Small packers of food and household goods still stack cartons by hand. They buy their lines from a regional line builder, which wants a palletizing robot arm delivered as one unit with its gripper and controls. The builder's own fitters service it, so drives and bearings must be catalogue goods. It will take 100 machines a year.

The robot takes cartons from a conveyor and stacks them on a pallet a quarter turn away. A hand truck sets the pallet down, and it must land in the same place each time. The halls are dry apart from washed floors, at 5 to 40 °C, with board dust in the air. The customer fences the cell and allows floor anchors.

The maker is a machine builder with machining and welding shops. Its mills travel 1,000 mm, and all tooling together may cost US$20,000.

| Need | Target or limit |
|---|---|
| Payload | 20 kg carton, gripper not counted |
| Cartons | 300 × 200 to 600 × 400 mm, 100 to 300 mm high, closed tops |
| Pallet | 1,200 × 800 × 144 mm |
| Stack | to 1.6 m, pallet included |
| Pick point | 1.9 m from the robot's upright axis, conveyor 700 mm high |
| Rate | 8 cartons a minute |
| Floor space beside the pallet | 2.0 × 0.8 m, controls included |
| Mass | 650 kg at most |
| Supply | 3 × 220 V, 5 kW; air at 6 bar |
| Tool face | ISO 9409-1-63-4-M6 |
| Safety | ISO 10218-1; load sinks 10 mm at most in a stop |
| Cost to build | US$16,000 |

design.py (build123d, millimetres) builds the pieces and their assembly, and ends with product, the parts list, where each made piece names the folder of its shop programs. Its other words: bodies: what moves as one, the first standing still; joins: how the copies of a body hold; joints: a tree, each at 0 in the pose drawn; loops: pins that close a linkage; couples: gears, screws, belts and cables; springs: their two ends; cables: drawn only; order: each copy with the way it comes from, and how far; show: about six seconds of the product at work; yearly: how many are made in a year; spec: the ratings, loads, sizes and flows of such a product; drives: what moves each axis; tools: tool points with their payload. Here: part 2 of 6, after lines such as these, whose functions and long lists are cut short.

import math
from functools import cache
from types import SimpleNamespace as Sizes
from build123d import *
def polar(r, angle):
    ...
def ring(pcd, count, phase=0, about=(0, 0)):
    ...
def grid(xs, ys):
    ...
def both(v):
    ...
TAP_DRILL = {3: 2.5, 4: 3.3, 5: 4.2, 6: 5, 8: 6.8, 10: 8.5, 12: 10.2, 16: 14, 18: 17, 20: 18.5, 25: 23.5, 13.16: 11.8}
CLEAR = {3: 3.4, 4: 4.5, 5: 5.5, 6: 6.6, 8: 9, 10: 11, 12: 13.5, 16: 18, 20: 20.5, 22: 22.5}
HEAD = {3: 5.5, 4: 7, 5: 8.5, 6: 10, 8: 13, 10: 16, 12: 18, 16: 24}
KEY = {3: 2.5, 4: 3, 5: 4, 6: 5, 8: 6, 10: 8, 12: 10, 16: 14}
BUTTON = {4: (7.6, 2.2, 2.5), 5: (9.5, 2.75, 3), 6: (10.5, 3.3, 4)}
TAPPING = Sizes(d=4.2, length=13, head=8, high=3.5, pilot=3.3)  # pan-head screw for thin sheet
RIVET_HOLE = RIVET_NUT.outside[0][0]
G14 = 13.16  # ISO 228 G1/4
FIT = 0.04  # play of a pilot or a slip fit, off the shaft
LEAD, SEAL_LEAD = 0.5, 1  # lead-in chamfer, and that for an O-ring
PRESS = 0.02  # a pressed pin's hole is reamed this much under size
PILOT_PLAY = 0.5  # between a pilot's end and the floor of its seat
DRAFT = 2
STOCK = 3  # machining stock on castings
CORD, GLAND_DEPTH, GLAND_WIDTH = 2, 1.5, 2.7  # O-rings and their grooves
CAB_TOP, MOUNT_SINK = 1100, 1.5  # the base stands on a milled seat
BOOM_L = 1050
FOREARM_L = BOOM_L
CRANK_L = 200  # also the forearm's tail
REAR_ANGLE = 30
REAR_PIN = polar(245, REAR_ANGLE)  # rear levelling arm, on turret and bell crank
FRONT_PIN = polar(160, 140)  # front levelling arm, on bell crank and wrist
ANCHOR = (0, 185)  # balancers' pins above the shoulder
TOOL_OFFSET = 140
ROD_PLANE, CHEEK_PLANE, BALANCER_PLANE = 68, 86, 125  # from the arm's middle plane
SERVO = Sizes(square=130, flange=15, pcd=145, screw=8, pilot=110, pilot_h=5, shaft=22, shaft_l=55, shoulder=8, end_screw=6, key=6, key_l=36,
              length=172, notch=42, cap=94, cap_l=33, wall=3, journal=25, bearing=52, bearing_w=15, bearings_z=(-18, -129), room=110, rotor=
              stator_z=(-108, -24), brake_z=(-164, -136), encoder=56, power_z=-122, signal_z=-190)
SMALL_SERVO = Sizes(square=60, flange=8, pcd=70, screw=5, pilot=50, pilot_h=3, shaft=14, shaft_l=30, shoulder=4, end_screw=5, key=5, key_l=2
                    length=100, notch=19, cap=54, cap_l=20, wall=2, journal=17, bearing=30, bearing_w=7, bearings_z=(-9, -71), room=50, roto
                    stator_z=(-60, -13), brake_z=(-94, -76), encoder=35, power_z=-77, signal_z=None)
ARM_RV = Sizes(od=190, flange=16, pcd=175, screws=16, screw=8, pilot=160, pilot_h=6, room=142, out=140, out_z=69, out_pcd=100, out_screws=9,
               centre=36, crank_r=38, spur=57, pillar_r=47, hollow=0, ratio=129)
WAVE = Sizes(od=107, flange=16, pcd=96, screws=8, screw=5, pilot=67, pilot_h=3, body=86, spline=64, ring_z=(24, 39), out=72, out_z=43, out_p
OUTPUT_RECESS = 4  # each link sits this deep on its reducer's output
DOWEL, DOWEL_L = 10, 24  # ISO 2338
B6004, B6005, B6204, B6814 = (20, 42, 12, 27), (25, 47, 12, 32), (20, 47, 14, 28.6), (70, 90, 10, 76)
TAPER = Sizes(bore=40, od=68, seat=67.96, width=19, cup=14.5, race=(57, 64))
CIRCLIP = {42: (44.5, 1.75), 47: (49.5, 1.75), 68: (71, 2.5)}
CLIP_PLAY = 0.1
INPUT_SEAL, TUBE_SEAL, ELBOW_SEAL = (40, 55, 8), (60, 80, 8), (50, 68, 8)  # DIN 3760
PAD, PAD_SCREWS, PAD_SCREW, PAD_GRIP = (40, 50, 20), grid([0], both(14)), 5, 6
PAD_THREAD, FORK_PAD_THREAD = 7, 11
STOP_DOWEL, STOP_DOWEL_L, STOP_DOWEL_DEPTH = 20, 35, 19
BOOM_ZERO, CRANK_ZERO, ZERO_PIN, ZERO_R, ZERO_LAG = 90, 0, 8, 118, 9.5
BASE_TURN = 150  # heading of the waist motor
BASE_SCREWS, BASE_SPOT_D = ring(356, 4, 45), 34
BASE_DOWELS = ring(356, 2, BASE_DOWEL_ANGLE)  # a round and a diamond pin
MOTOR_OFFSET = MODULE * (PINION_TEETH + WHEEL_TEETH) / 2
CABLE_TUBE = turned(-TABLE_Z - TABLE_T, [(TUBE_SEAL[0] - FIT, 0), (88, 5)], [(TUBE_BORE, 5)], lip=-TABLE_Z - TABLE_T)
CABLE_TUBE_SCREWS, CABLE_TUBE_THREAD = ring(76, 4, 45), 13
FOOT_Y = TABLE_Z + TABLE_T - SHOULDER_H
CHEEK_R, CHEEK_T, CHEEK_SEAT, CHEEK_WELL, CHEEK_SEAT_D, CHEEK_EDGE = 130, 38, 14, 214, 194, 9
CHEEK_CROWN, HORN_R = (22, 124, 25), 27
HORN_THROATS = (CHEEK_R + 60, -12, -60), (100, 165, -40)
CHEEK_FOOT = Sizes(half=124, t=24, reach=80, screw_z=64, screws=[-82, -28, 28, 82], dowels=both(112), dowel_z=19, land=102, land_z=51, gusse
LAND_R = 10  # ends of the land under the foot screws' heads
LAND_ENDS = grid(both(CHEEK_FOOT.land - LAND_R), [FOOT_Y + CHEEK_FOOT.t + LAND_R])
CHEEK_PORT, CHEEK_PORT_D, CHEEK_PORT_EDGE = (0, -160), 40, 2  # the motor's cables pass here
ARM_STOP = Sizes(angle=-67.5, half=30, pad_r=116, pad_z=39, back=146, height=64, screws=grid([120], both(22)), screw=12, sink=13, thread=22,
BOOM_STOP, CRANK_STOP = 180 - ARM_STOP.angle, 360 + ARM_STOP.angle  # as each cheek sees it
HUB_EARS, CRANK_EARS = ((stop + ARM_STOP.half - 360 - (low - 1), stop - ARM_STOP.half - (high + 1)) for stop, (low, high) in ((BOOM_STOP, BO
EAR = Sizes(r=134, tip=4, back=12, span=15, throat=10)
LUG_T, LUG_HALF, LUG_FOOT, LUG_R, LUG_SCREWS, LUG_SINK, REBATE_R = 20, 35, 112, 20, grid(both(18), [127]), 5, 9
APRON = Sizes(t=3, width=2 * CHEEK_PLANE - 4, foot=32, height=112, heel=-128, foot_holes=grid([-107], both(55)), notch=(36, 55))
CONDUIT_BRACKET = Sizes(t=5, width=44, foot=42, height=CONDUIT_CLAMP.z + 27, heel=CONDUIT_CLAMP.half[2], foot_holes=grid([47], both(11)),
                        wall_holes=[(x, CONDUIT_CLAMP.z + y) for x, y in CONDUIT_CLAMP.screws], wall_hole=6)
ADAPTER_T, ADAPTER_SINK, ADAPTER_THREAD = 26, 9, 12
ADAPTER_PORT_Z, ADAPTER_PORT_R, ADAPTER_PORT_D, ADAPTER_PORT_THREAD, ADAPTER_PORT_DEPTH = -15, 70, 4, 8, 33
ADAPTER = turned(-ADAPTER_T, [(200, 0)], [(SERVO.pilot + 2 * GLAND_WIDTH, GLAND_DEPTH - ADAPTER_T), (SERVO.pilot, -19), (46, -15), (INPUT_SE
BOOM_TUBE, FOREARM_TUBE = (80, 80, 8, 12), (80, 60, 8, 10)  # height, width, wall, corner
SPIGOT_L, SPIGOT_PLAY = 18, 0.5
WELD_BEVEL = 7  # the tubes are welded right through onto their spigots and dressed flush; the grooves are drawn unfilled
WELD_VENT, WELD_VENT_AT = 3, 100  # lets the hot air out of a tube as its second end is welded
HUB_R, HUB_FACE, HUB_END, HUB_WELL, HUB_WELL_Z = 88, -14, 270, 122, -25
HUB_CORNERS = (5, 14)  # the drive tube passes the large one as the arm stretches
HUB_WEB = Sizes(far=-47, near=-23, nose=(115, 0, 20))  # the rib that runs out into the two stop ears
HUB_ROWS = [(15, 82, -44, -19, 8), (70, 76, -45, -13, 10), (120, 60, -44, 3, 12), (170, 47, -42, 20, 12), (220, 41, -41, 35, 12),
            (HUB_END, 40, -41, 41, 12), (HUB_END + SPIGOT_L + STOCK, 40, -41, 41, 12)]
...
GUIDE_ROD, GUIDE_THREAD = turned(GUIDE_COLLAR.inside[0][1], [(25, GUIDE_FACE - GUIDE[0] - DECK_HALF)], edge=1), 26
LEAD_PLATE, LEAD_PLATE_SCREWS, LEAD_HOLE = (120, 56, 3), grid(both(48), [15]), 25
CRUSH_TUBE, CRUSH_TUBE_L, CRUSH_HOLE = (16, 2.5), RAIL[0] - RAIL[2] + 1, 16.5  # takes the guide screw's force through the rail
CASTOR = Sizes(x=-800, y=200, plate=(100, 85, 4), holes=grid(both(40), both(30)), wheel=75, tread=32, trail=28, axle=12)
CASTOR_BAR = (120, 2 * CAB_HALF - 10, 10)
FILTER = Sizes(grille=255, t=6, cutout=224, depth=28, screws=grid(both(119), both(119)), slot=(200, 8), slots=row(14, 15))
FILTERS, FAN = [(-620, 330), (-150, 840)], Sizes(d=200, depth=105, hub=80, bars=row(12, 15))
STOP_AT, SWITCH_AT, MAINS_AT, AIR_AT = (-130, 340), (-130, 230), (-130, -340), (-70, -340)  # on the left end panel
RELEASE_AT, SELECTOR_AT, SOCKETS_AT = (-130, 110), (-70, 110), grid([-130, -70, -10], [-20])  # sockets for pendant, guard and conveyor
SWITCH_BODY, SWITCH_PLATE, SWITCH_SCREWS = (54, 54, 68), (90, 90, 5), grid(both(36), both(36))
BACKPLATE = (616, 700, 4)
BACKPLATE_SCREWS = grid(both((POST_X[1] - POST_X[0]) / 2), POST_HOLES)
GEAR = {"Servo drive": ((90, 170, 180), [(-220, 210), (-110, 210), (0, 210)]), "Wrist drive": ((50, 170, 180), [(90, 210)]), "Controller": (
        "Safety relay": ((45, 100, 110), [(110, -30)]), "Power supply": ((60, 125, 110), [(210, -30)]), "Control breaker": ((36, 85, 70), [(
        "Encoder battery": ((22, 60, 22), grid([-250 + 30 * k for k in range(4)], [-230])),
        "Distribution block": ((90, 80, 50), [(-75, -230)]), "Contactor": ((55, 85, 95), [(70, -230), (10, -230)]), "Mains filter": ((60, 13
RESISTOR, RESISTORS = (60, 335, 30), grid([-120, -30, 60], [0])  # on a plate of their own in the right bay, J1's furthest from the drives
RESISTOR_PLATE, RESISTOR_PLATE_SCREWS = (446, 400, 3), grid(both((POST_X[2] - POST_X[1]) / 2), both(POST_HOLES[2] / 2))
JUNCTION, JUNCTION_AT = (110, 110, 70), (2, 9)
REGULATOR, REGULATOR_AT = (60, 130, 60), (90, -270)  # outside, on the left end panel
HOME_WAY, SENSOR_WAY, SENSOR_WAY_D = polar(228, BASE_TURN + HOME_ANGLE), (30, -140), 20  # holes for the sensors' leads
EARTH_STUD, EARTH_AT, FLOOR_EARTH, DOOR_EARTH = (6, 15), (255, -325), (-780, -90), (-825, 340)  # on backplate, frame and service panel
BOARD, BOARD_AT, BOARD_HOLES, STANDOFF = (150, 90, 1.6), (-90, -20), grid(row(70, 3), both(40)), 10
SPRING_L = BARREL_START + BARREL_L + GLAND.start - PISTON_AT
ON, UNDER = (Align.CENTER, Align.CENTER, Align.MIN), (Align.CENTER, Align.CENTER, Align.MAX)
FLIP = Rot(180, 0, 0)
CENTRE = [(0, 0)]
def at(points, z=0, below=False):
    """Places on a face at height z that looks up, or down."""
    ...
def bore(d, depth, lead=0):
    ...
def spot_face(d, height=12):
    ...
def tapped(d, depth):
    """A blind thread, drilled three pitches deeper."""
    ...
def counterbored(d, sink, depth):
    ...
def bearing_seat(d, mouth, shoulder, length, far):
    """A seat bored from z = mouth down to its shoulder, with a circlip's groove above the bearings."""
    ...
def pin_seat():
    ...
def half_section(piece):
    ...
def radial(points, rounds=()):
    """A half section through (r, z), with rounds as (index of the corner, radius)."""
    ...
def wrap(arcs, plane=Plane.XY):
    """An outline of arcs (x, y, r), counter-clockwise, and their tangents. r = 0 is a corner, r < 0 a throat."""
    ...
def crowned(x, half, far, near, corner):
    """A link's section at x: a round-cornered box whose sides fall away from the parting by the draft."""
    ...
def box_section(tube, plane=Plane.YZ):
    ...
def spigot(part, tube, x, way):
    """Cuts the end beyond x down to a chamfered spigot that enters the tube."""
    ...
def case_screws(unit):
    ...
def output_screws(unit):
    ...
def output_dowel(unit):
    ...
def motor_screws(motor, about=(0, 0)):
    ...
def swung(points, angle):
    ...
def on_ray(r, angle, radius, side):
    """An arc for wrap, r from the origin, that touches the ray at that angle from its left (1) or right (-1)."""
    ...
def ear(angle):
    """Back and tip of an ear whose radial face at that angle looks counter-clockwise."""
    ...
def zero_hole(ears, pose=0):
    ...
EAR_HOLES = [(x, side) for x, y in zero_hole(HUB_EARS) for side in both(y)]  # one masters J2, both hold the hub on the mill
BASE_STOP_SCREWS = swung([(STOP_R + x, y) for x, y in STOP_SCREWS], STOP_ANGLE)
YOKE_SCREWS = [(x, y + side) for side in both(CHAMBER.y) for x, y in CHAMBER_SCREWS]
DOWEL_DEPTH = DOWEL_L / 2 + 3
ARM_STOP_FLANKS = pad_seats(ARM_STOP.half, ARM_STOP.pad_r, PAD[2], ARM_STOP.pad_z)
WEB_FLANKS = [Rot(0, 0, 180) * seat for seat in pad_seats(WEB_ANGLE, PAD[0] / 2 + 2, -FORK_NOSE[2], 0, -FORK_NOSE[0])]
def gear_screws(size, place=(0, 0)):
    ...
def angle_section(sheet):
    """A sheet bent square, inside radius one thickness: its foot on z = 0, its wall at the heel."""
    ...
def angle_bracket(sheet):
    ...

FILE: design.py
def make_cable_tube():
    with BuildPart() as part:
        revolve(half_section(CABLE_TUBE), Axis.Z)
        with at(CABLE_TUBE_SCREWS, CABLE_TUBE.end):
            bore(CLEAR[5], CABLE_TUBE.end)
    return part.part


@cache
def cheek_casting(horn):
    sole, (x, y, r), foot = FOOT_Y - STOCK - 2, CHEEK_CROWN, CHEEK_FOOT
    rear = [HORN_THROATS[0], (*REAR_PIN, HORN_R), HORN_THROATS[1]] if horn else [(0, 0, CHEEK_R)]
    back = Plane.XY.offset(-STOCK)
    with BuildPart() as part:
        extrude(wrap([(CHEEK_R, sole + 1, 0), *rear, (x, y, r), (-x, y, r), (0, 0, CHEEK_R), (-CHEEK_R, sole + 1, 0)], back), CHEEK_T + STOCK, taper=DRAFT)
        fillet([e for e in part.edges().group_by(Axis.Z)[-1] if e.center().Y > FOOT_Y], CHEEK_EDGE)
        with BuildSketch(back):
            with Locations((0, FOOT_Y + foot.t / 2)):
                RectangleRounded(2 * foot.half, foot.t + 2 * (FOOT_Y - sole), 6)
        extrude(amount=foot.reach + STOCK, taper=DRAFT)
        place, width, height = foot.gusset
        for side in both(place):
            for z, w, h in ((CHEEK_T - 4, width, height), (foot.reach - 3, width - 4, foot.t - 4)):
                with BuildSketch(Plane.XY.offset(z)):
                    with Locations((side, FOOT_Y + 4 + h / 2)):
                        RectangleRounded(w, h, 4)
            loft()
        fillet(part.edges().sort_by_distance((0, FOOT_Y + foot.t + 4, CHEEK_T))[0], 4)
        hole, well = ARM_RV.pilot / 2 - STOCK - 1, CHEEK_WELL / 2
        revolve(radial([(0, -STOCK), (hole, -STOCK), (hole + 1, CHEEK_SEAT + STOCK), (well - 1, CHEEK_SEAT + STOCK), (well, CHEEK_T), (0, CHEEK_T)], [(3, 4)]), Axis.Z, mode=Mode.SUBTRACT)
    return part.part


def rebate_outline(plane=Plane.XY):
    x, y = LUG_HALF - REBATE_R, LUG_FOOT + REBATE_R
    return wrap([(x, y, REBATE_R), (x, ANCHOR[1] - 20, REBATE_R), (-x, ANCHOR[1] - 20, REBATE_R), (-x, y, REBATE_R)], plane)


def machine_cheek(stop, zero):
    foot = CHEEK_FOOT
    with Locations((0, FOOT_Y, 0)):
        Box(6 * CHEEK_R, 6 * CHEEK_R, 2 * foot.reach, align=(Align.CENTER, Align.MIN, Align.MIN), mode=Mode.INTERSECT)
    with at(CENTRE, CHEEK_SEAT):
        spot_face(CHEEK_SEAT_D)
        bore(ARM_RV.pilot, CHEEK_SEAT, LEAD)
    with at(case_screws(ARM_RV), CHEEK_SEAT):
        bore(ARM_RV.screw, CHEEK_SEAT)
    with at([CHEEK_PORT], below=True):
        bore(CHEEK_PORT_D, CHEEK_T, CHEEK_PORT_EDGE)
    extrude(rebate_outline(), LUG_T, mode=Mode.SUBTRACT)
    with at(LUG_SCREWS, CHEEK_T):
        counterbored(10, LUG_SINK, CHEEK_T)
    with at(swung(ARM_STOP.screws, stop), below=True):
        tapped(ARM_STOP.screw, ARM_STOP.thread)
    with at(swung(ARM_STOP.dowel, stop), below=True):
        bore(STOP_DOWEL, STOP_DOWEL_DEPTH, LEAD)
    with at(zero, CHEEK_T):
        bore(ZERO_PIN, CHEEK_T)
    extrude(wrap([(*end, LAND_R) for end in LAND_ENDS], Plane.XY.offset(foot.land_z)), foot.reach, mode=Mode.SUBTRACT)
    with Locations(Plane.XZ.offset(-FOOT_Y)):
        with at(grid(foot.screws, [foot.screw_z])):
            bore(CLEAR[12], foot.t)
        with at(grid(foot.dowels, [foot.dowel_z])):
            bore(DOWEL, DOWEL_DEPTH, LEAD)


def make_boom_cheek():
    with BuildPart() as part:
        add(cheek_casting(False))
        machine_cheek(BOOM_STOP, zero_hole(HUB_EARS, BOOM_ZERO))
    return part.part


def make_crank_cheek():
    with BuildPart() as part:
        add(cheek_casting(True))
        machine_cheek(CRANK_STOP, zero_hole(CRANK_EARS, CRANK_ZERO))
        with at([REAR_PIN], below=True):
            pin_seat()
    return part.part


def lug_outline():
    r = REBATE_R + 1
    x, y = LUG_HALF - 0.1 - r, LUG_FOOT + r
    return wrap([(x, y, r), (x, y + 30, r), (*ANCHOR, LUG_R), (-x, y + 30, r), (-x, y, r)])


def make_balancer_lug():
    with BuildPart() as part:
        extrude(lug_outline(), LUG_T)
        with at(LUG_SCREWS, LUG_T):
            bore(10, LUG_T)
        with at([ANCHOR], LUG_T):
            pin_seat()
    return part.part


def make_turret_apron():
    with BuildPart() as part:
        extrude(angle_section(APRON), APRON.width / 2, both=True)
        with at(APRON.foot_holes, APRON.t):
            bore(CLEAR[6], APRON.t)
        with BuildSketch(Plane.YZ.offset(APRON.heel)):
            with Locations((0, APRON.height)):
                SlotOverall(2 * APRON.notch[1], APRON.notch[0], rotation=90)
        extrude(amount=APRON.t, mode=Mode.SUBTRACT)
    return part.part


def make_conduit_bracket():
    with BuildPart() as part:
        angle_bracket(CONDUIT_BRACKET)
    return part.part


def make_motor_adapter():
    rim = ADAPTER.outside[0][0] / 2
    with BuildPart() as part:
        revolve(half_section(ADAPTER), Axis.Z)
        bore(ARM_RV.pilot, ARM_RV.pilot_h, SEAL_LEAD)
        with at(case_screws(ARM_RV), -ADAPTER_T, below=True):
            counterbored(ARM_RV.screw, ADAPTER_SINK, ADAPTER_T)
        with at(motor_screws(SERVO), -ADAPTER_T, below=True):
            tapped(SERVO.screw, ADAPTER_THREAD)
        with PolarLocations(rim, 2), Locations(Pos(0, 0, ADAPTER_PORT_Z) * Rot(0, 90, 0)):  # grease in and out
            bore(6, ADAPTER_PORT_THREAD)
            bore(TAP_DRILL[6], ADAPTER_PORT_DEPTH)
        with at(ring(2 * ADAPTER_PORT_R, 2)):
            bore(ADAPTER_PORT_D, -ADAPTER_PORT_Z)
    return part.part


def arm_stop_outline():
    heel, toe = ((ARM_STOP_FLANKS[0] * Pos(x, 0)).position for x in both(PAD[0] / 2 + 1))
    half = [(ARM_STOP.back, PAD[0] / 2), (toe.X, toe.Y), (heel.X, heel.Y)]
    return wrap([(x, y, 0) for x, y in half] + [(x, -y, 0) for x, y in half[::-1]])


def make_arm_stop():
    stop = ARM_STOP
    with BuildPart() as part:
        extrude(arm_stop_outline(), stop.height)
        with at(stop.screws, stop.height):
            counterbored(stop.screw, stop.sink, stop.height)
        with at(stop.dowel, below=True):
            bore(STOP_DOWEL - PRESS, STOP_DOWEL_DEPTH, LEAD)
        with Locations(*ARM_STOP_FLANKS), at(PAD_SCREWS):
            tapped(PAD_SCREW, PAD_THREAD)
    return part.part


def crank_outline(plane=Plane.XY):
    """The crank with its two radial stop faces: a notch in its flank and an ear."""
    (low, high), hub, root = CRANK_EARS, (0, 0, CRANK_R), CRANK_R + EAR.throat + 1
    notch = [on_ray(root, low, -EAR.throat, -1), on_ray(EAR.r, low, EAR.back, 1)]
    return wrap([hub, *notch, (CRANK_L, 0, CRANK_TIP), hub, CRANK_THROAT, *ear(high), on_ray(root, high, -EAR.throat, 1)], plane)


def make_crank():
    low, high = CRANK_Z
    with BuildPart() as part:
        extrude(crank_outline(Plane.XY.offset(low)), high - low)
        with at(CENTRE, high):
            bore(ARM_RV.out, OUTPUT_RECESS, LEAD)
        for places, d in ((output_screws(ARM_RV), CLEAR[ARM_RV.out_screw]), (output_dowel(ARM_RV), DOWEL - PRESS), (zero_hole(CRANK_EARS), ZERO_PIN)):
            with at(places, high):
                bore(d, high - low)
        with at([(CRANK_L, 0)], high - CRANK_SINK[1]):
            spot_face(CRANK_SINK[0])
            bore(CRANK_SEAT, high - low, LEAD)
    return part.part


# ---------------------------------------------------------------- boom, forearm, bell crank


def drafted_slab(r, low, high, mode=Mode.ADD):
    """A slab that thins toward +Y, and runs from z = low to high at y = r."""
    fall = r * math.tan(math.radians(0.75 * DRAFT))
    extrude(wrap([(y, z, 0) for y, z in ((-2 * r, low - 3 * fall), (2 * r, low + fall), (2 * r, high - fall), (-2 * r, high + 3 * fall))], Plane.YZ), 2 * r, both=True, mode=mode)


def boom_end(rows, r, low, high, corners, ribs=()):
    """A cast end of the boom: a loft that runs into a round boss, drafted both ways from its middle line."""
    fall, end = r * math.tan(math.radians(0.75 * DRAFT)), max(abs(x) for x, *_ in rows) - 0.2
    with BuildPart() as boss:
        drafted_slab(r, low, high)
        Cylinder(r, 4 * r, rotation=(0, 0, -90), mode=Mode.INTERSECT)
        for side, corner in zip((-1, 1), corners):
            fillet([e for e in boss.edges().filter_by(GeomType.ELLIPSE) if side * (2 * e.center().Z - low - high) > 0], corner)
    with BuildPart() as part:
        loft([crowned(*section) for section in rows])
        extrude(wrap([(side * (end - abs(k) * fall), side * k * r, 0) for side in (1, -1) for k in (-2, 0, 2)]), 2 * r, both=True, mode=Mode.INTERSECT)
        for lump in (boss.part, *ribs):
            add(lump)
        split(bisect_by=Plane.ZX)
        mirror(about=Plane.ZX)
    return part.part


@cache
def hub_casting():
    with BuildPart() as web:
        extrude(wrap([HUB_WEB.nose, *ear(HUB_EARS[1]), (*polar(-EAR.throat, HUB_EARS[1]), 0)]), -HUB_R)
        drafted_slab(EAR.r, HUB_WEB.far, HUB_WEB.near, Mode.INTERSECT)
    return boom_end(HUB_ROWS, HUB_R, -CRANK_Z[1] - 2, HUB_FACE, HUB_CORNERS, [web.part])


@cache
def hub_core():
    with BuildPart() as part:
        loft([crowned(*r) for r in HUB_CORE])
    return part.part


def make_boom_hub():
    with BuildPart() as part:
        add(hub_casting())
        add(hub_core(), mode=Mode.SUBTRACT)
        spigot(part, BOOM_TUBE, HUB_END, 1)
        with at(CENTRE, -CRANK_Z[1], below=True):
            spot_face(3 * HUB_R)
            bore(ARM_RV.out, OUTPUT_RECESS, LEAD)
        with at(CENTRE, HUB_WELL_Z):
            spot_face(HUB_WELL, HUB_R)
        for places, d in ((output_screws(ARM_RV), CLEAR[ARM_RV.out_screw]), (output_dowel(ARM_RV), DOWEL - PRESS)):
            with at(places, HUB_WELL_Z):
                bore(d, HUB_R)
        with at(EAR_HOLES):
            bore(ZERO_PIN, HUB_R)
    return part.part


def link_tube(section, length, wall, vent):
    extrude(section, length)
    with Locations(vent):
        bore(WELD_VENT, wall + 1)


def box_vent(tube):
    return Plane((WELD_VENT_AT, 0, -tube[1] / 2), z_dir=(0, 0, -1))


ROUND_VENT = Plane((ROUND_TUBE[0] / 2, 0, WELD_VENT_AT), z_dir=(1, 0, 0))
DRIVE_VENTS = [Plane((DRIVE_TUBE[0] / 2, 0, z), z_dir=(1, 0, 0)) for z in (DRAIN_AT, DRIVE_TUBE_L - DRAIN_AT)]


def arm_tube(tube, length):
    """A box tube whose four walls are bevelled at both ends for the weld."""
    link_tube(box_section(tube), length, tube[2], box_vent(tube))
    for plane, size in zip((Plane.XY, Plane.XZ), tube):
        root, far = size / 2 - WELD_BEVEL, length / 2
        with BuildSketch(plane) as bevels:
            Polygon((0, -root), (far, -root - far), (length, -root), (length, root), (far, root + far), (0, root), align=None)
        extrude(bevels.sketch, max(tube), both=True, mode=Mode.INTERSECT)


def make_boom_tube():
    with BuildPart() as part:
        arm_tube(BOOM_TUBE, BOOM_L + FORK_END - HUB_END)
    return part.part


@cache
def fork_casting():
    (x, y), far = FORK_ROOT, 2 * FORK_R
    flare = FORK_GAP + far * math.tan(math.radians(DRAFT))
    with BuildPart() as gap:
        extrude(wrap([(far, -far, 0), (far, far, 0), (x, far, 0), (x, y, 0), (*FORK_NOSE[:2], -FORK_NOSE[2]), (x, -y, 0), (x, -far, 0)]), far, both=True)
        with BuildSketch(Plane.YZ):
            Polygon((0, -FORK_GAP), (far, -flare), (far, flare), (0, FORK_GAP), (-far, flare), (-far, -flare), align=None)
        extrude(amount=-2 * x, both=True, mode=Mode.INTERSECT)
        fillet([e for e in gap.edges().filter_by_position(Axis.X, x + 1, FORK_NOSE[0] + FORK_NOSE[2]) if abs(e.center().Z) > FORK_GAP], FORK_FILLET)
    with BuildPart() as part:
        add(boom_end(FORK_ROWS, FORK_R, SLEEVE_FACE - 2, FORK_FACE + 2, (4, 4)))
        add(gap.part, mode=Mode.SUBTRACT)
    return part.part


@cache
def fork_core():
    with BuildPart() as part:
        loft([crowned(*r) for r in FORK_CORE], ruled=True)
    return part.part


def make_boom_fork():
    with BuildPart() as part:
        add(fork_casting())
        add(fork_core(), mode=Mode.SUBTRACT)
        spigot(part, BOOM_TUBE, FORK_END, -1)
        with Locations(Pos(0, 0, FORK_FACE), FLIP * Pos(0, 0, -SLEEVE_FACE)):
            spot_face(2 * FORK_R + 2)
            bore(ELBOW_SEAL[0], FORK_FACE, LEAD)
        with at(SLEEVE_SCREWS, SLEEVE_FACE, below=True):
            tapped(6, SLEEVE_THREAD)
        with Locations(*WEB_FLANKS), at(PAD_SCREWS):
            tapped(PAD_SCREW, FORK_PAD_THREAD)
    return part.part


def forearm_end(arcs, hole):
    """A cast end of the forearm: drafted both ways from the middle plane, with the tube's corner radius and a rough hole for the bearings."""
    half, corner = FOREARM_TUBE[1] / 2, FOREARM_TUBE[3]
    end = next(x for x, _, r in arcs if r == 0)
    with BuildPart() as part:
        extrude(wrap(arcs), half, taper=DRAFT)
        fillet([e for e in part.edges().group_by(Axis.Z)[-1] if abs(e.center().X - end) > STOCK], corner)
        Cone(hole / 2, hole / 2 + 1.5, half, align=ON, mode=Mode.SUBTRACT)
        mirror(about=Plane.XY)
    return part.part


@cache
def forearm_core(x, way):
    """The hollow in a cast end, open to the tube."""
    with BuildPart() as part:
        with Locations((x + way * SPIGOT_L / 2, 0, 0)):
            Box(2 * FOREARM_CORE_L + SPIGOT_L, *FOREARM_CORE)
        fillet(part.edges(), 8)
    return part.part


@cache
def head_casting():
    end, half = HEAD_END + SPIGOT_L + STOCK + 1, FOREARM_TUBE[0] / 2 - 1
    return forearm_end([(end, -half, 0), (end, half, 0), (0, 0, HEAD_R), TAIL_TIP, (0, 0, HEAD_R)], TAPER.od - 10)


@cache
def tail_core():
    with BuildPart() as part:
        extrude(wrap(TAIL_POCKET), TAIL_SLOT, both=True)
    return part.part


def make_forearm_head():
    half = FOREARM_TUBE[1] / 2
    with BuildPart() as part:
        add(head_casting())
        add([tail_core(), forearm_core(HEAD_END, 1)], mode=Mode.SUBTRACT)
        spigot(part, FOREARM_TUBE, HEAD_END, 1)
        with Locations(Pos(), FLIP):
            with at(CENTRE, half):
                bore(TAPER.seat, half, LEAD)
            with at([(-CRANK_L, 0)], TAIL_FACE):
                spot_face(TAIL_SPOT)
                bore(TAIL_BORE, TAIL_FACE, LEAD)
        Cylinder(CIRCLIP[TAPER.od][0] / 2, ELBOW_SHIM + CLIP_PLAY, mode=Mode.SUBTRACT)
    return part.part


def make_forearm_tube():
    with BuildPart() as part:
        arm_tube(FOREARM_TUBE, FOREARM_L + EYE_END - HEAD_END)
    return part.part


@cache
def eye_casting():
    end, half = EYE_END - SPIGOT_L - STOCK - 1, FOREARM_TUBE[0] / 2 + 2
    return forearm_end([(end, half, 0), (end, -half, 0), (0, 0, EYE_R)], B6005[1] - SHOULDER_STEP - 9)


def make_forearm_eye():
    half = FOREARM_TUBE[1] / 2
    with BuildPart() as part:
        add(eye_casting())
        add(forearm_core(EYE_END, -1), mode=Mode.SUBTRACT)
        spigot(part, FOREARM_TUBE, EYE_END, -1)
        bearing_seat(B6005[1], half, -PAIR_L / 2, PAIR_L, -half)
    return part.part


@cache
def bell_casting():
    low, high = BELL.z
    parting = Plane.XY.offset(BELL.web)
    with BuildPart() as part:
        extrude(wrap([(0, 0, BELL.boss - 8), (*REAR_PIN, BELL.tip), BELL.crotch, (*FRONT_PIN, BELL.tip + 3)], parting), high - BELL.web, taper=DRAFT)
        fillet(part.edges().group_by(Axis.Z)[-1], 6)
        with BuildSketch(parting):
            Circle(BELL.boss)
        extrude(amount=high + 2 - BELL.web, taper=DRAFT)
        with BuildSketch(Plane.XY.offset(high)), Locations(polar(STAY.r, REAR_ANGLE)):
            SlotOverall(*STAY.pad, rotation=REAR_ANGLE)
        extrude(amount=STAY.z + 2 - high, taper=DRAFT)
        with at(CENTRE, BELL.web):
            Cone(BELL.hub - 1.5, BELL.hub, BELL.web - low + 2, align=UNDER)
        with at([REAR_PIN, FRONT_PIN], BELL.web):
            Cone(BELL.pad - 1, BELL.pad, BELL.web - CHEEK_PLANE + 2, align=UNDER)
        hole = (B6005[1] - SHOULDER_STEP) / 2 - STOCK
        revolve(radial([(0, low - 2), (hole, low - 2), (hole - 1.5, BELL.web), (hole, high + 2), (0, high + 2)]), Axis.Z, mode=Mode.SUBTRACT)
    return part.part


def make_bell_crank():
    low, high = BELL.z
    with BuildPart() as part:
        add(bell_casting())
        with Locations(Pos(0, 0, high), Pos(0, 0, low) * FLIP):
            spot_face(3 * BELL.boss)
        bearing_seat(B6005[1], high, BELL.seat, PAIR_L, low)
        with at([REAR_PIN, FRONT_PIN], CHEEK_PLANE, below=True):
            spot_face(3 * BELL.pad)
            pin_seat()
        with Locations(STAY_SEAT):
            spot_face(STAY.pad[0] + 4)
            with at(STAY_SCREWS):
                bore(6, STAY.z - BELL.web)
    return part.part


def make_conduit_stay():
    with BuildPart() as part:
        with BuildSketch(), Locations((STAY.reach / 2, 0)):
            RectangleRounded(STAY.reach + CLIP[0], STAY.width, 4)
        extrude(amount=STAY.t)
        for places, d in ((STAY_SCREWS, CLEAR[6]), (STAY_CLIP_SCREWS, 4)):
            with at(places, STAY.t):
                bore(d, STAY.t)
    return part.part


def make_elbow_shaft():
    with BuildPart() as part:
        revolve(half_section(ELBOW_SHAFT), Axis.Z)
        with Locations(Pos(), FLIP), at(CENTRE, SHAFT_END):
            tapped(8, SHAFT_THREAD)
    return part.part


def make_elbow_sleeve():
    with BuildPart() as part:
        revolve(half_section(ELBOW_SLEEVE), Axis.Z)
        with at(SLEEVE_SCREWS, SLEEVE_FACE):
            bore(CLEAR[6], FORK_FACE)
    return part.part


def make_tail_pin():
    with BuildPart() as part:
        revolve(half_section(TAIL_PIN), Axis.Z)
        with at(CENTRE, TAIL_PIN.start, below=True):
            tapped(10, SHAFT_THREAD)
    return part.part


def make_wrist_shaft():
    with BuildPart() as part:
        revolve(half_section(WRIST_SHAFT), Axis.Z)
        with at(CENTRE, WRIST_SHAFT.start, below=True):
            tapped(10, SHAFT_THREAD)
    return part.part


def make_elbow_spacer():
    with BuildPart() as part:
        revolve(half_section(ELBOW_SPACER), Axis.Z)
    return part.part

def make_rod_pin():
    with BuildPart() as part:
        revolve(half_section(ROD_PIN), Axis.Z)
    return part.part


def make_anchor_pin():
    with BuildPart() as part:
        revolve(half_section(ANCHOR_PIN), Axis.Z)
    return part.part


def make_crank_pin():
    with BuildPart() as part:
        revolve(half_section(CRANK_PIN), Axis.Z)
        with at(CENTRE, CRANK_PIN.start, below=True):
            tapped(8, CRANK_PIN_THREAD)
    return part.part


def make_tail_bush():
    with BuildPart() as part:
        revolve(half_section(TAIL_BUSH), Axis.Z)
    return part.part


def make_wrist_bush():
    with BuildPart() as part:
        revolve(half_section(WRIST_BUSH), Axis.Z)
    return part.part


def make_end_cap():
    with BuildPart() as part:
        revolve(half_section(END_CAP), Axis.Z)
    return part.part


def make_short_spacer():
    with BuildPart() as part:
        revolve(half_section(SHORT_SPACER), Axis.Z)
    return part.part


def make_long_spacer():
    with BuildPart() as part:
        revolve(half_section(LONG_SPACER), Axis.Z)
    return part.part


def make_inner_spacer():
    with BuildPart() as part:
        revolve(half_section(INNER_SPACER), Axis.Z)
    return part.part


def make_outer_spacer():
    with BuildPart() as part:
        revolve(half_section(OUTER_SPACER), Axis.Z)
    return part.part


def make_preload_ring():
    with BuildPart() as part:
        revolve(half_section(PRELOAD_RING), Axis.Z)
    return part.part


# ---------------------------------------------------------------- rods and balancers


def rod_eye_outline(tube):
    end, half = ROD_EYE.reach + SPIGOT_L + 1, tube[0] / 2
    return wrap([(end, -half, 0), (end, half, 0), (44, half + 25, -25), (0, 0, ROD_EYE.r), (44, -half - 25, -25)])


def rod_eye(part, tube):
    half = ROD_EYE.width / 2
    extrude(rod_eye_outline(tube), half, both=True)
    spigot(part, tube, ROD_EYE.reach, 1)
    bearing_seat(B6004[1], half, -B6004[2], 2 * B6004[2], -half)


def levelling_tube(tube):
    extrude(box_section(tube), BOOM_L / 2 - ROD_EYE.reach, both=True)
    with Locations(Plane.XZ.offset(tube[0] / 2)), at(CLIP_HOLES[tube]):
        bore(RIVET_HOLE, tube[2])


def make_rear_rod_eye():
    with BuildPart() as part:
        rod_eye(part, REAR_TUBE)
    return part.part


def make_rear_rod_tube():
    with BuildPart() as part:
        levelling_tube(REAR_TUBE)
    return part.part


def make_front_rod_eye():
    with BuildPart() as part:
        rod_eye(part, FRONT_TUBE)
    return part.part


def make_front_rod_tube():
    with BuildPart() as part:
        levelling_tube(FRONT_TUBE)
    return part.part


def round_section(tube):
    with BuildSketch() as section:
        Circle(tube[0] / 2)
        Circle(tube[0] / 2 - tube[1], mode=Mode.SUBTRACT)
    return section.sketch


def make_drive_tube():
    with BuildPart() as part:
        extrude(round_section(DRIVE_TUBE), DRIVE_TUBE_L)
        with Locations(*DRIVE_VENTS):
            bore(WELD_VENT, DRIVE_TUBE[1] + 1)
    return part.part


def make_plunger_tube():
    with BuildPart() as part:
        link_tube(round_section(ROUND_TUBE), PLUNGER_L, ROUND_TUBE[1], ROUND_VENT)
    return part.part


def make_balancer_barrel():
    with BuildPart() as part:
        extrude(round_section(BARREL), BARREL_L)
        with at(CENTRE, CROSS_PIN_Z):
            Cylinder(CROSS_PIN / 2, 2 * BARREL[0], rotation=(0, 90, 0), mode=Mode.SUBTRACT)
    return part.part


def make_barrel_liner():
    with BuildPart() as part:
        extrude(round_section(LINER), LINER_L)
    return part.part


def make_barrel_cap():
    with BuildPart() as part:
        revolve(half_section(BARREL_CAP), Axis.Z)
        with at(CENTRE, CROSS_PIN_Z):
            Cylinder((CROSS_PIN - PRESS) / 2, 2 * BARREL[0], rotation=(0, 90, 0), mode=Mode.SUBTRACT)
    return part.part


def make_rod_stud():
    with BuildPart() as part:
        revolve(half_section(ROD_STUD), Axis.Z)
    return part.part


def make_plunger_stud():
    with BuildPart() as part:
        revolve(half_section(STUD), Axis.Z)
    return part.part


def make_barrel_nose():
    with BuildPart() as part:
        revolve(half_section(GLAND), Axis.Z)
    return part.part


def make_spring_seat():
    with BuildPart() as part:
        revolve(half_section(PISTON), Axis.Z)
    return part.part


def make_balancer_spring():
    with BuildPart() as part:
        extrude(round_section((SPRING.od, SPRING.wire)), SPRING_L)
    return part.part


def balancer_eye_outline():
    eye = BALANCER_EYE
    return wrap([(eye.reach, -eye.shank, 0), (eye.reach, eye.shank, 0), (44, eye.shank + 15, -15), (0, 0, eye.r), (44, -eye.shank - 15, -15)])


def make_balancer_eye():
    half = BALANCER_EYE.width / 2
    with BuildPart() as part:
        extrude(balancer_eye_outline(), half, both=True)
        bearing_seat(B6204[1], half, -B6204[2] / 2, B6204[2], -half)
        with Locations(Plane.YZ.offset(BALANCER_EYE.reach)):
            tapped(20, BALANCER_EYE.thread)
    return part.part


# ---------------------------------------------------------------- wrist


@cache
def wrist_casting():
    sole = WRIST.bottom - STOCK - 1
    with BuildPart() as part:
        extrude(wrap([(WRIST.front - 1, sole, 0), (WRIST.heel, sole, 0), (0, 0, WRIST.ear + 2), (*FRONT_PIN, WRIST.lug + 2), (*WRIST.brow[:2], WRIST.brow[2] + 1)]), WRIST.half, taper=DRAFT)
        fillet([e for e in part.edges().group_by(Axis.Z)[-1] if e.center().Y > WRIST.bottom - 1], WRIST.edge)
        for place, r in ((CENTRE[0], WRIST.boss), (FRONT_PIN, BELL.pad)):
            with at([place], WRIST.half):
                Cone(r + 0.5, r - 0.5, WRIST_FACE + 2 - WRIST.half, align=ON)
        mirror(about=Plane.XY)
    return part.part


@cache
def wrist_cores():
    """The motor's room with its cable window, and the gap in which the forearm swings."""
    room = WRIST_ROOM
    with BuildPart() as motor_room:
        with Locations((sum(room.x) / 2, room.top, 0)):
            Box(room.x[1] - room.x[0], room.top - WRIST.bottom + 40, 2 * room.half, align=(Align.CENTER, Align.MAX, Align.CENTER))
        fillet(motor_room.edges(), 7)
        with BuildSketch(Plane.YZ.offset(room.x[0] + 1)):
            with Locations((room.window_y, 0)):
                RectangleRounded(*room.window, 8)
        extrude(amount=-40)
    with BuildPart() as gap:
        extrude(wrap(WRIST_SLOT), WRIST.gap, both=True)
    return [motor_room.part, gap.part]


WRIST_SOLE = Plane(origin=(-TOOL_OFFSET, WRIST.bottom, 0), x_dir=(1, 0, 0), z_dir=(0, -1, 0))
WRIST_PAD = Plane(origin=(WRIST.pad, WRIST_ROOM.window_y, 0), x_dir=(0, 0, 1), z_dir=(-1, 0, 0))
HOOD_PORTS = [Plane((0, side * COVER[1] / 2, HOOD.axis), (1, 0, 0), (0, side, 0)) for side in (1, -1)]


def make_wrist_housing():
    with BuildPart() as part:
        add(wrist_casting())
        add(wrist_cores(), mode=Mode.SUBTRACT)
        with Locations(WRIST_SOLE, WRIST_PAD):
            spot_face(3 * TOOL_OFFSET)
        with Locations(Pos(), FLIP), at(CENTRE, WRIST_FACE):
            spot_face(4 * TOOL_OFFSET)
            bore(WRIST_BORE, WRIST_FACE, LEAD)
        with at([FRONT_PIN], WRIST_FACE):
            pin_seat()
        with Locations(WRIST_SOLE), at(WRIST_SCREWS):
            tapped(6, WRIST_THREAD)
        with Locations(WRIST_PAD), at(COVER_SCREWS):
            bore(4, 12)
    return part.part


def make_wrist_plate():
    with BuildPart() as part:
        with BuildSketch():
            RectangleRounded(WRIST_PLATE, WRIST_PLATE, WRIST_PLATE_CORNER)
        extrude(amount=WRIST_PLATE_T)
        with at(CENTRE, below=True):
            bore(SMALL_SERVO.pilot, WRIST_PLATE_T, LEAD)
        with at(motor_screws(SMALL_SERVO), below=True):
            tapped(SMALL_SERVO.screw, SMALL_SERVO_THREAD)
        with at(CENTRE, WRIST_PLATE_T):
            bore(WAVE.pilot, WAVE.pilot_h + PILOT_PLAY)
            bore(WAVE.pilot + 2 * GLAND_WIDTH, GLAND_DEPTH)
        with at(case_screws(WAVE), WRIST_PLATE_T):
            tapped(WAVE.screw, WAVE_THREAD)
        with at(WRIST_SCREWS, WRIST_PLATE_T):
            bore(CLEAR[6], WRIST_PLATE_T)
        with at([PLATE_NOTCH], WRIST_PLATE_T):
            bore(ZERO_PIN, WRIST_PLATE_T)
    return part.part


def hood_room():
    with BuildSketch() as outline:
        RectangleRounded(*HOOD.room[:2], HOOD.corner)
    return outline.sketch


def make_wrist_cover():
    with BuildPart() as part:
        with BuildSketch():
            RectangleRounded(*COVER[:2], 8)
        extrude(amount=COVER[2])
        Box(HOOD.width, COVER[1], HOOD.height, align=ON)
        chamfer(part.edges().group_by(Axis.Z)[-1], HOOD.edge)
        extrude(hood_room(), HOOD.room[2], mode=Mode.SUBTRACT)
        with at(COVER_SCREWS, COVER[2]):
            bore(CLEAR[4], COVER[2])
        for port, d in zip(HOOD_PORTS, HOOD.threads):
            with Locations(port):
                bore(d, HOOD_WALL + HOOD.corner)
    return part.part


def make_tool_flange():
    with BuildPart() as part:
        revolve(half_section(TOOL_FLANGE), Axis.Z)
        with at(FLANGE_SCREWS, FLANGE_T):
            counterbored(5, FLANGE_SINK, FLANGE_T)
        with at(TOOL_SCREWS + [TOOL_DOWEL], FLANGE_T):
            bore(6, FLANGE_T)
        for place, d in ((FLANGE_DOWEL, 6 - PRESS), (FLANGE_NOTCH, ZERO_PIN)):
            with at([place], FLANGE_T):
                bore(d, FLANGE_T - TOOL_FLANGE.start)
    return part.part


# ---------------------------------------------------------------- gripper


def make_cage_plate():
    with BuildPart() as part:
        with BuildSketch():
            RectangleRounded(*CAGE_TOP[:2], 12)
        extrude(amount=-CAGE_TOP[2])
        Cylinder((TOOL_PILOT - FIT) / 2, CAGE_SPIGOT, align=ON)
        chamfer(part.edges().group_by(Axis.Z)[-1], LEAD)
        for places, d in ((POSTS + TOOL_SCREWS, CLEAR[6]), ([TOOL_DOWEL], 6 - PRESS), ([SWIVEL.at], 20)):
            with at(places):
                bore(d, CAGE_TOP[2])
        with at(POSTS, -CAGE_TOP[2], below=True):
            bore(*POST_SEAT)
    return part.part


def make_cage_post():
    with BuildPart() as part:
        revolve(half_section(GRIPPER_POST), Axis.Z)
        with Locations(Pos(0, 0, GRIPPER_POST.end), FLIP):
            tapped(6, POST_THREAD)
    return part.part


def make_gripper_yoke():
    with BuildPart() as part:
        with BuildSketch():
            RectangleRounded(*YOKE[:2], 10)
            with Locations(*YOKE_WINDOWS):
                SlotOverall(*YOKE_WINDOW, mode=Mode.SUBTRACT)
        extrude(amount=YOKE[2])
        with at(POSTS, below=True):
            counterbored(6, YOKE_SINK, YOKE[2])
        for places, d in ((YOKE_SCREWS, CLEAR[6]), (gear_screws(EJECTOR), 4)):
            with at(places, YOKE[2]):
                bore(d, YOKE[2])
    return part.part


def chamber_corners():
    """The extruded section of a vacuum chamber: the corners of its outside and of its hollow."""
    c = CHAMBER
    w, h, (deep, wide) = c.width / 2, c.height / 2, c.groove
    side = [(w - 2, -h), (w, 2 - h), *[(w - d, z + s * wide / 2) for z in c.grooves for d, s in ((0, -1), (deep / 2, -0.6), (deep / 2, 0.6), (0, 1))], (w, h - 2), (w - 2, h)]
    hollow = [(w - c.foot[0], c.wall - h), (w - c.foot[0], c.foot[1] - h), (w - c.wall, c.foot[1] + 2 - h), (w - c.wall, h - c.ledge[1] - 2), (w - c.ledge[0], h - c.ledge[1]), (w - c.ledge[0], h - c.roof)]
    return [half + [(-x, y) for x, y in half[::-1]] for half in (side, hollow)]


def make_vacuum_chamber():
    outside, hollow = chamber_corners()
    with BuildPart() as part:
        with BuildSketch(Plane.YZ):
            Polygon(*outside, align=None)
            Polygon(*hollow, align=None, mode=Mode.SUBTRACT)
        extrude(amount=CHAMBER.length / 2, both=True)
        with at(SUCTION_HOLES, -CHAMBER.height / 2, below=True):
            bore(THROTTLE, CHAMBER.wall)
        with at(CHAMBER_SCREWS, CHAMBER.height / 2):
            tapped(6, CHAMBER_THREAD)
        with at([CHAMBER_PORT], CHAMBER.height / 2):
            bore(G14, CHAMBER.roof)
        with PolarLocations(CHAMBER.length / 2, 2), Locations(Plane.YZ), at(CAP_SCREWS):
            tapped(5, CHAMBER_THREAD)
    return part.part


def make_chamber_cap():
    with BuildPart() as part:
        with BuildSketch():
            RectangleRounded(CHAMBER.width, CHAMBER.height, 5)
        extrude(amount=CAP_T)
        chamfer(part.edges().group_by(Axis.Z)[-1], CAP_EDGE)
        with at(CAP_SCREWS, CAP_T):
            counterbored(5, CAP_SINK, CAP_T)
    return part.part


def make_cap_gasket():
    with BuildPart() as part:
        with BuildSketch():
            RectangleRounded(CHAMBER.width, CHAMBER.height, 5)
            Polygon(*chamber_corners()[1], align=None, mode=Mode.SUBTRACT)
            with Locations(*CAP_SCREWS):
                Circle(CLEAR[5] / 2, mode=Mode.SUBTRACT)
        extrude(amount=GASKET_T)
    return part.part


def make_foam_pad():
    with BuildPart() as part:
        with BuildSketch():
            RectangleRounded(CHAMBER.length + 2 * CAP_T - 2, CHAMBER.width - 2, 6)
            with Locations(*SUCTION_HOLES):
                Circle(FOAM_HOLE / 2, mode=Mode.SUBTRACT)
        extrude(amount=FOAM_T)
    return part.part


# ---------------------------------------------------------------- cabinet and deck


def mitred(tube, length):
    """A frame tube along X whose outer side is -Y, mitred at both ends."""
    w, half = tube[0], length / 2
    extrude(box_section(tube), half, both=True)
    extrude(wrap([(-half - w, -1.5 * w, 0), (half + w, -1.5 * w, 0), (half - 2 * w, 1.5 * w, 0), (2 * w - half, 1.5 * w, 0)]), tube[1], both=True, mode=Mode.INTERSECT)


def make_long_rail():
    with BuildPart() as part:
        mitred(RAIL, CAB_RIGHT - CAB_LEFT)
    return part.part


def make_end_rail():
    with BuildPart() as part:
        mitred(RAIL, 2 * CAB_HALF)
    return part.part


def make_long_sill():
    with BuildPart() as part:
        mitred(SILL, CAB_FOOT - CAB_LEFT)
    return part.part


def make_end_sill():
    with BuildPart() as part:
        mitred(SILL, 2 * CAB_HALF)
    return part.part


def make_deck_end_rail():
    with BuildPart() as part:
        mitred(RAIL, 2 * DECK_HALF)
    return part.part


def make_deck_rear_rail():
    with BuildPart() as part:
        mitred(RAIL, DECK_X[1] - DECK_X[0])
    return part.part


def wall_holes(tube, front, rear):
    """Holes as (places, diameter) in the -Y and the +Y wall of a tube along X."""
    with Locations(Plane.XZ.offset(tube[0] / 2)):
        for z, holes in ((0, front), (tube[2] - tube[0], rear)):
            for places, d in holes:
                with at(places, z):
                    bore(d, tube[2])


def make_deck_front_rail():
    with BuildPart() as part:
        mitred(RAIL, DECK_X[1] - DECK_X[0])
        wall_holes(RAIL, [(GUIDE_RODS, CLEAR[10]), (CENTRE, LEAD_HOLE), (LEAD_PLATE_SCREWS, 5)], [(GUIDE_RODS, CRUSH_HOLE), (CENTRE, SENSOR_WAY_D)])
    return part.part


def make_lead_plate():
    with BuildPart() as part:
        with BuildSketch():
            RectangleRounded(*LEAD_PLATE[:2], 6)
        extrude(amount=LEAD_PLATE[2])
        for places, d in ((LEAD_PLATE_SCREWS, CLEAR[5]), (CENTRE, SENSOR_WAY_D)):
            with at(places, LEAD_PLATE[2]):
                bore(d, LEAD_PLATE[2])
    return part.part


def make_guide_bar():
    with BuildPart() as part:
        extrude(box_section(GUIDE, Plane.YZ.offset(GUIDE_X[0])), GUIDE_X[1] - GUIDE_X[0])
        wall_holes(GUIDE, [(GUIDE_RODS + GUIDE_SENSOR, GUIDE_WINDOW)], [(GUIDE_RODS, CLEAR[10]), (GUIDE_SENSOR, 18)])
    return part.part


def make_guide_wing():
    with BuildPart() as part:
        extrude(box_section(GUIDE), GUIDE_WING)
    return part.part


def make_guide_rod():
    with BuildPart() as part:
        revolve(half_section(GUIDE_ROD), Axis.Z)
        with Locations(Pos(0, 0, GUIDE_ROD.end), Pos(0, 0, GUIDE_ROD.start) * FLIP):
            tapped(10, GUIDE_THREAD)
    return part.part


def make_guide_collar():
    with BuildPart() as part:
        revolve(half_section(GUIDE_COLLAR), Axis.Z)
    return part.part


def make_crush_tube():
    with BuildPart() as part:
        extrude(round_section(CRUSH_TUBE), CRUSH_TUBE_L)
    return part.part


def make_cross_rail():
    with BuildPart() as part:
        extrude(box_section(RAIL), CAB_HALF - RAIL[0], both=True)
    return part.part


def make_deck_bearer():
    with BuildPart() as part:
        extrude(box_section(RAIL), DECK_HALF - RAIL[0], both=True)
        with Locations(Plane.XZ.offset(RAIL[0] / 2)), at([(SENSOR_WAY[1], 0)]):
            bore(SENSOR_WAY_D, RAIL[0])
    return part.part


def make_frame_post():
    with BuildPart() as part:
        extrude(box_section(POST, Plane.XY), POST_L / 2, both=True)
        for heights, d in ((POST_HOLES, PANEL_SCREW), ([HANGER.z], HANGER.thread)):
            with Locations(Plane.XZ), at(grid([0], heights), -POST[1] / 2, below=True):
                bore(d, POST[2])
    return part.part


def make_top_plate():
    with BuildPart() as part:
        with BuildSketch():
            with Locations(((CAB_LEFT + CAB_RIGHT) / 2, 0)):
                RectangleRounded(CAB_RIGHT - CAB_LEFT, 2 * CAB_HALF, 4)
            Circle(TOP_BORE / 2, mode=Mode.SUBTRACT)
            with Locations(polar(MOTOR_OFFSET, BASE_TURN)):
                RectangleRounded(TOP_CUTOUT, TOP_CUTOUT, 12, rotation=BASE_TURN, mode=Mode.SUBTRACT)
            with Locations(HOME_WAY):
                Circle(SENSOR_WAY_D / 2, mode=Mode.SUBTRACT)
        extrude(amount=TOP_T)
        with at(CENTRE, TOP_T):
            bore(MOUNT_D, MOUNT_SINK)
        for places, d, depth in ((BASE_SCREWS + BASE_STOP_SCREWS, 16, TOP_T), (BASE_DOWELS, DOWEL - PRESS, DOWEL_DEPTH)):
            with at(swung(places, BASE_TURN), TOP_T):
                bore(d, depth)
    return part.part


def make_harness_plate():
    with BuildPart() as part:
        with BuildSketch() as outline:
            with Locations((POST_X[2], 0)):
                Rectangle(POST[0] - 2 * POST[3], 2 * POST_Y - POST[1])
            Rectangle(POST_X[2], CLAMP_TONGUE, align=(Align.MIN, Align.CENTER))
            fillet(outline.vertices().group_by(Axis.X)[1], 20)
            Circle(CLAMP_TONGUE / 2)
            Circle(CLAMP_HOLE / 2, mode=Mode.SUBTRACT)
        extrude(amount=CLAMP_T)
    return part.part


FLOOR_SCREWS, REGULATOR_SCREWS = gear_screws(JUNCTION, JUNCTION_AT), gear_screws(REGULATOR, REGULATOR_AT)
HANDLE_SCREWS = [(x, y + side) for x, y in HANDLES for side in both(HANDLE.span / 2)]
FILTER_SCREWS = [(x + u, y + v) for x, y in FILTERS for u, v in FILTER.screws]


def make_cabinet_floor():
    inset = SKIN + POST[0] + 1
    with BuildPart() as part:
        with BuildSketch():
            with Locations(((CAB_LEFT + CAB_FOOT) / 2, 0)):
                RectangleRounded(CAB_FOOT - CAB_LEFT - SILL[0], 2 * CAB_HALF - SILL[0], 4)
            with Locations(*grid(POST_X, both(POST_Y))):
                RectangleRounded(inset + 8, inset + 8, 4, mode=Mode.SUBTRACT)
            with Locations(SENSOR_WAY):
                Circle(SENSOR_WAY_D / 2, mode=Mode.SUBTRACT)
        extrude(amount=FLOOR_T)
        with at(FLOOR_SCREWS, FLOOR_T):
            bore(RIVET_HOLE, FLOOR_T)
        with at([FLOOR_EARTH], FLOOR_T):
            bore(EARTH_STUD[0], FLOOR_T)
    return part.part


def side_outline():
    return wrap([(CAB_LEFT, SILL_TOP, 0), (CAB_FOOT, SILL_TOP, 0), (CAB_FOOT, CAB_KNEE, 0), (CAB_RIGHT, RAIL_BOTTOM, 0), (CAB_LEFT, RAIL_BOTTOM, 0)])


def make_front_panel():
    with BuildPart() as part:
        extrude(side_outline(), SKIN)
    return part.part


def make_service_panel():
    with BuildPart() as part:
        extrude(side_outline(), SKIN)
        with BuildSketch():
            with Locations(*FILTERS):
                RectangleRounded(FILTER.cutout, FILTER.cutout, 2)
            with Locations(*FILTER_SCREWS):
                Circle(TAPPING.pilot / 2)
            with Locations(*grid(POST_X, [POST_MID + z for z in POST_HOLES])):
                Circle(PANEL_HOLE / 2)
            with Locations(*HANGERS), Locations((0, (HANGER.d - HANGER.hole) / 2)):
                Circle(HANGER.hole / 2)
            with Locations(*HANDLE_SCREWS):
                Circle(CLEAR[5] / 2)
            with Locations((0, RAIL_BOTTOM)):
                Rectangle(2 * (CAB_RIGHT - CAB_LEFT), 2 * PANEL_LIFT)
            with Locations(DOOR_EARTH):
                Circle(EARTH_STUD[0] / 2)
        extrude(amount=SKIN, mode=Mode.SUBTRACT)
    return part.part


def make_switch_panel():
    with BuildPart() as part:
        with BuildSketch():
            Rectangle(2 * (CAB_HALF - SKIN), POST_L)
            for places, d in (([STOP_AT, RELEASE_AT, SELECTOR_AT, *SOCKETS_AT], 22), ([MAINS_AT, AIR_AT], 20)):
                with Locations(*places):
                    Circle(CLEAR[d] / 2, mode=Mode.SUBTRACT)
            with Locations(SWITCH_AT):
                RectangleRounded(SWITCH_BODY[0] + 3, SWITCH_BODY[1] + 3, 2, mode=Mode.SUBTRACT)
                with Locations(*SWITCH_SCREWS):
                    Circle(TAPPING.pilot / 2, mode=Mode.SUBTRACT)
            with Locations(*REGULATOR_SCREWS):
                Circle(TAPPING.pilot / 2, mode=Mode.SUBTRACT)
        extrude(amount=SKIN)
    return part.part


KNEE_ANGLE = math.degrees(math.atan2(CAB_RIGHT - CAB_FOOT, RAIL_BOTTOM - CAB_KNEE))
KNEE_SLOPE = math.hypot(CAB_RIGHT - CAB_FOOT, RAIL_BOTTOM - CAB_KNEE) - 1


def make_knee_panel():
    """The leaning end, with its origin on the outside of the knee; the bend's inside radius is one thickness."""
    tip, inward, low = Vector(polar(KNEE_SLOPE, 90 - KNEE_ANGLE)), Vector(polar(SKIN, 180 - KNEE_ANGLE)), SILL_TOP - CAB_KNEE
    corners = [(0, low), (0, 0), tuple(tip)[:2], tuple(tip + inward)[:2], (-SKIN, SKIN * math.tan(math.radians(KNEE_ANGLE / 2))), (-SKIN, low)]
    with BuildPart() as part:
        extrude(radial(corners, [(1, SKIN), (4, 2 * SKIN)]), CAB_HALF - SKIN, both=True)
    return part.part


def make_deck_plate():
    with BuildPart() as part:
        with BuildSketch():
            with Locations((sum(DECK_X) / 2, 0)):
                RectangleRounded(DECK_X[1] - DECK_X[0], 2 * DECK_HALF, 4)
            with Locations(SENSOR_WAY):
                Circle(SENSOR_WAY_D / 2, mode=Mode.SUBTRACT)
        extrude(amount=DECK_T)
    return part.part


def make_deck_foot():
    with BuildPart() as part:
        with BuildSketch():
            RectangleRounded(*DECK_FOOT[:2], 10)
            with Locations((DECK_FOOT_HOLE[0], 0)):
                Circle(DECK_FOOT_HOLE[1] / 2, mode=Mode.SUBTRACT)
        extrude(amount=DECK_FOOT[2])
    return part.part


CASTOR_SCREWS = [(x, y + side) for side in both(CASTOR.y) for x, y in CASTOR.holes]


def make_castor_bar():
    with BuildPart() as part:
        with BuildSketch():
            RectangleRounded(*CASTOR_BAR[:2], 6)
        extrude(amount=CASTOR_BAR[2])
        with at(CASTOR_SCREWS, CASTOR_BAR[2]):
            bore(8, CASTOR_BAR[2])
    return part.part


GEAR_SCREWS = [p for size, places in GEAR.values() for place in places for p in gear_screws(size, place)]
BOARD_SCREWS = [(BOARD_AT[0] + x, BOARD_AT[1] + y) for x, y in BOARD_HOLES]
RESISTOR_SCREWS = [p for place in RESISTORS for p in gear_screws(RESISTOR, place)]


def make_backplate():
    with BuildPart() as part:
        with BuildSketch():
            RectangleRounded(*BACKPLATE[:2], 6)
        extrude(amount=BACKPLATE[2])
        for places, d in ((BACKPLATE_SCREWS, PANEL_HOLE), (GEAR_SCREWS, 4), (BOARD_SCREWS, 3), ([EARTH_AT], EARTH_STUD[0])):
            with at(places, BACKPLATE[2]):
                bore(d, BACKPLATE[2])
    return part.part


def make_resistor_plate():
    with BuildPart() as part:
        with BuildSketch():
            RectangleRounded(*RESISTOR_PLATE[:2], 6)
        extrude(amount=RESISTOR_PLATE[2])
        for places, d in ((RESISTOR_PLATE_SCREWS, PANEL_HOLE), (RESISTOR_SCREWS, 4)):
            with at(places, RESISTOR_PLATE[2]):
                bore(d, RESISTOR_PLATE[2])
    return part.part


def make_brake_board():
    with BuildPart() as part:
        Box(*BOARD, align=ON)
        with at(BOARD_HOLES, BOARD[2]):
            bore(3.2, BOARD[2])
    return part.part


# ---------------------------------------------------------------- standard parts


def sleeve(inner, outer, low, high, mode=Mode.ADD):
    revolve(radial([(inner / 2, low), (outer / 2, low), (outer / 2, high), (inner / 2, high)]), Axis.Z, mode=mode)


def hexagon(flats, z=0):
    with BuildSketch(Plane.XY.offset(z)) as outline:
        RegularPolygon(flats / 2, 6, major_radius=False)
    return outline.sketch


@cache
def make_ring(inner, outer, width):
    with BuildPart() as part:
        sleeve(inner, outer, 0, width)
    return part.part


@cache
def make_cap_screw(d, length):
    r, head, tip = d / 2, HEAD[d] / 2, min(0.6, 0.12 * d)
    with BuildPart() as part:
        revolve(radial([(0, -length), (r - tip, -length), (r, tip - length), (r, 0), (head, 0), (head, 0.9 * d), (head - 0.09 * d, d), (0, d)]), Axis.Z)
        extrude(hexagon(KEY[d], 0.45 * d), d, mode=Mode.SUBTRACT)
    return part.part


@cache
def make_button_screw(d, length):
    r, (head, high, key), tip = d / 2, BUTTON[d], min(0.6, 0.12 * d)
    with BuildPart() as part:
        with BuildSketch(Plane.XZ):
            with BuildLine():
                Polyline((0.2 * head, high), (0, high), (0, -length), (r - tip, -length), (r, tip - length), (r, 0), (head / 2, 0))
                ThreePointArc((head / 2, 0), (0.43 * head, 0.5 * high), (0.2 * head, high))
            make_face()
        revolve(axis=Axis.Z)
        extrude(hexagon(key, 0.35 * high), d, mode=Mode.SUBTRACT)
    return part.part
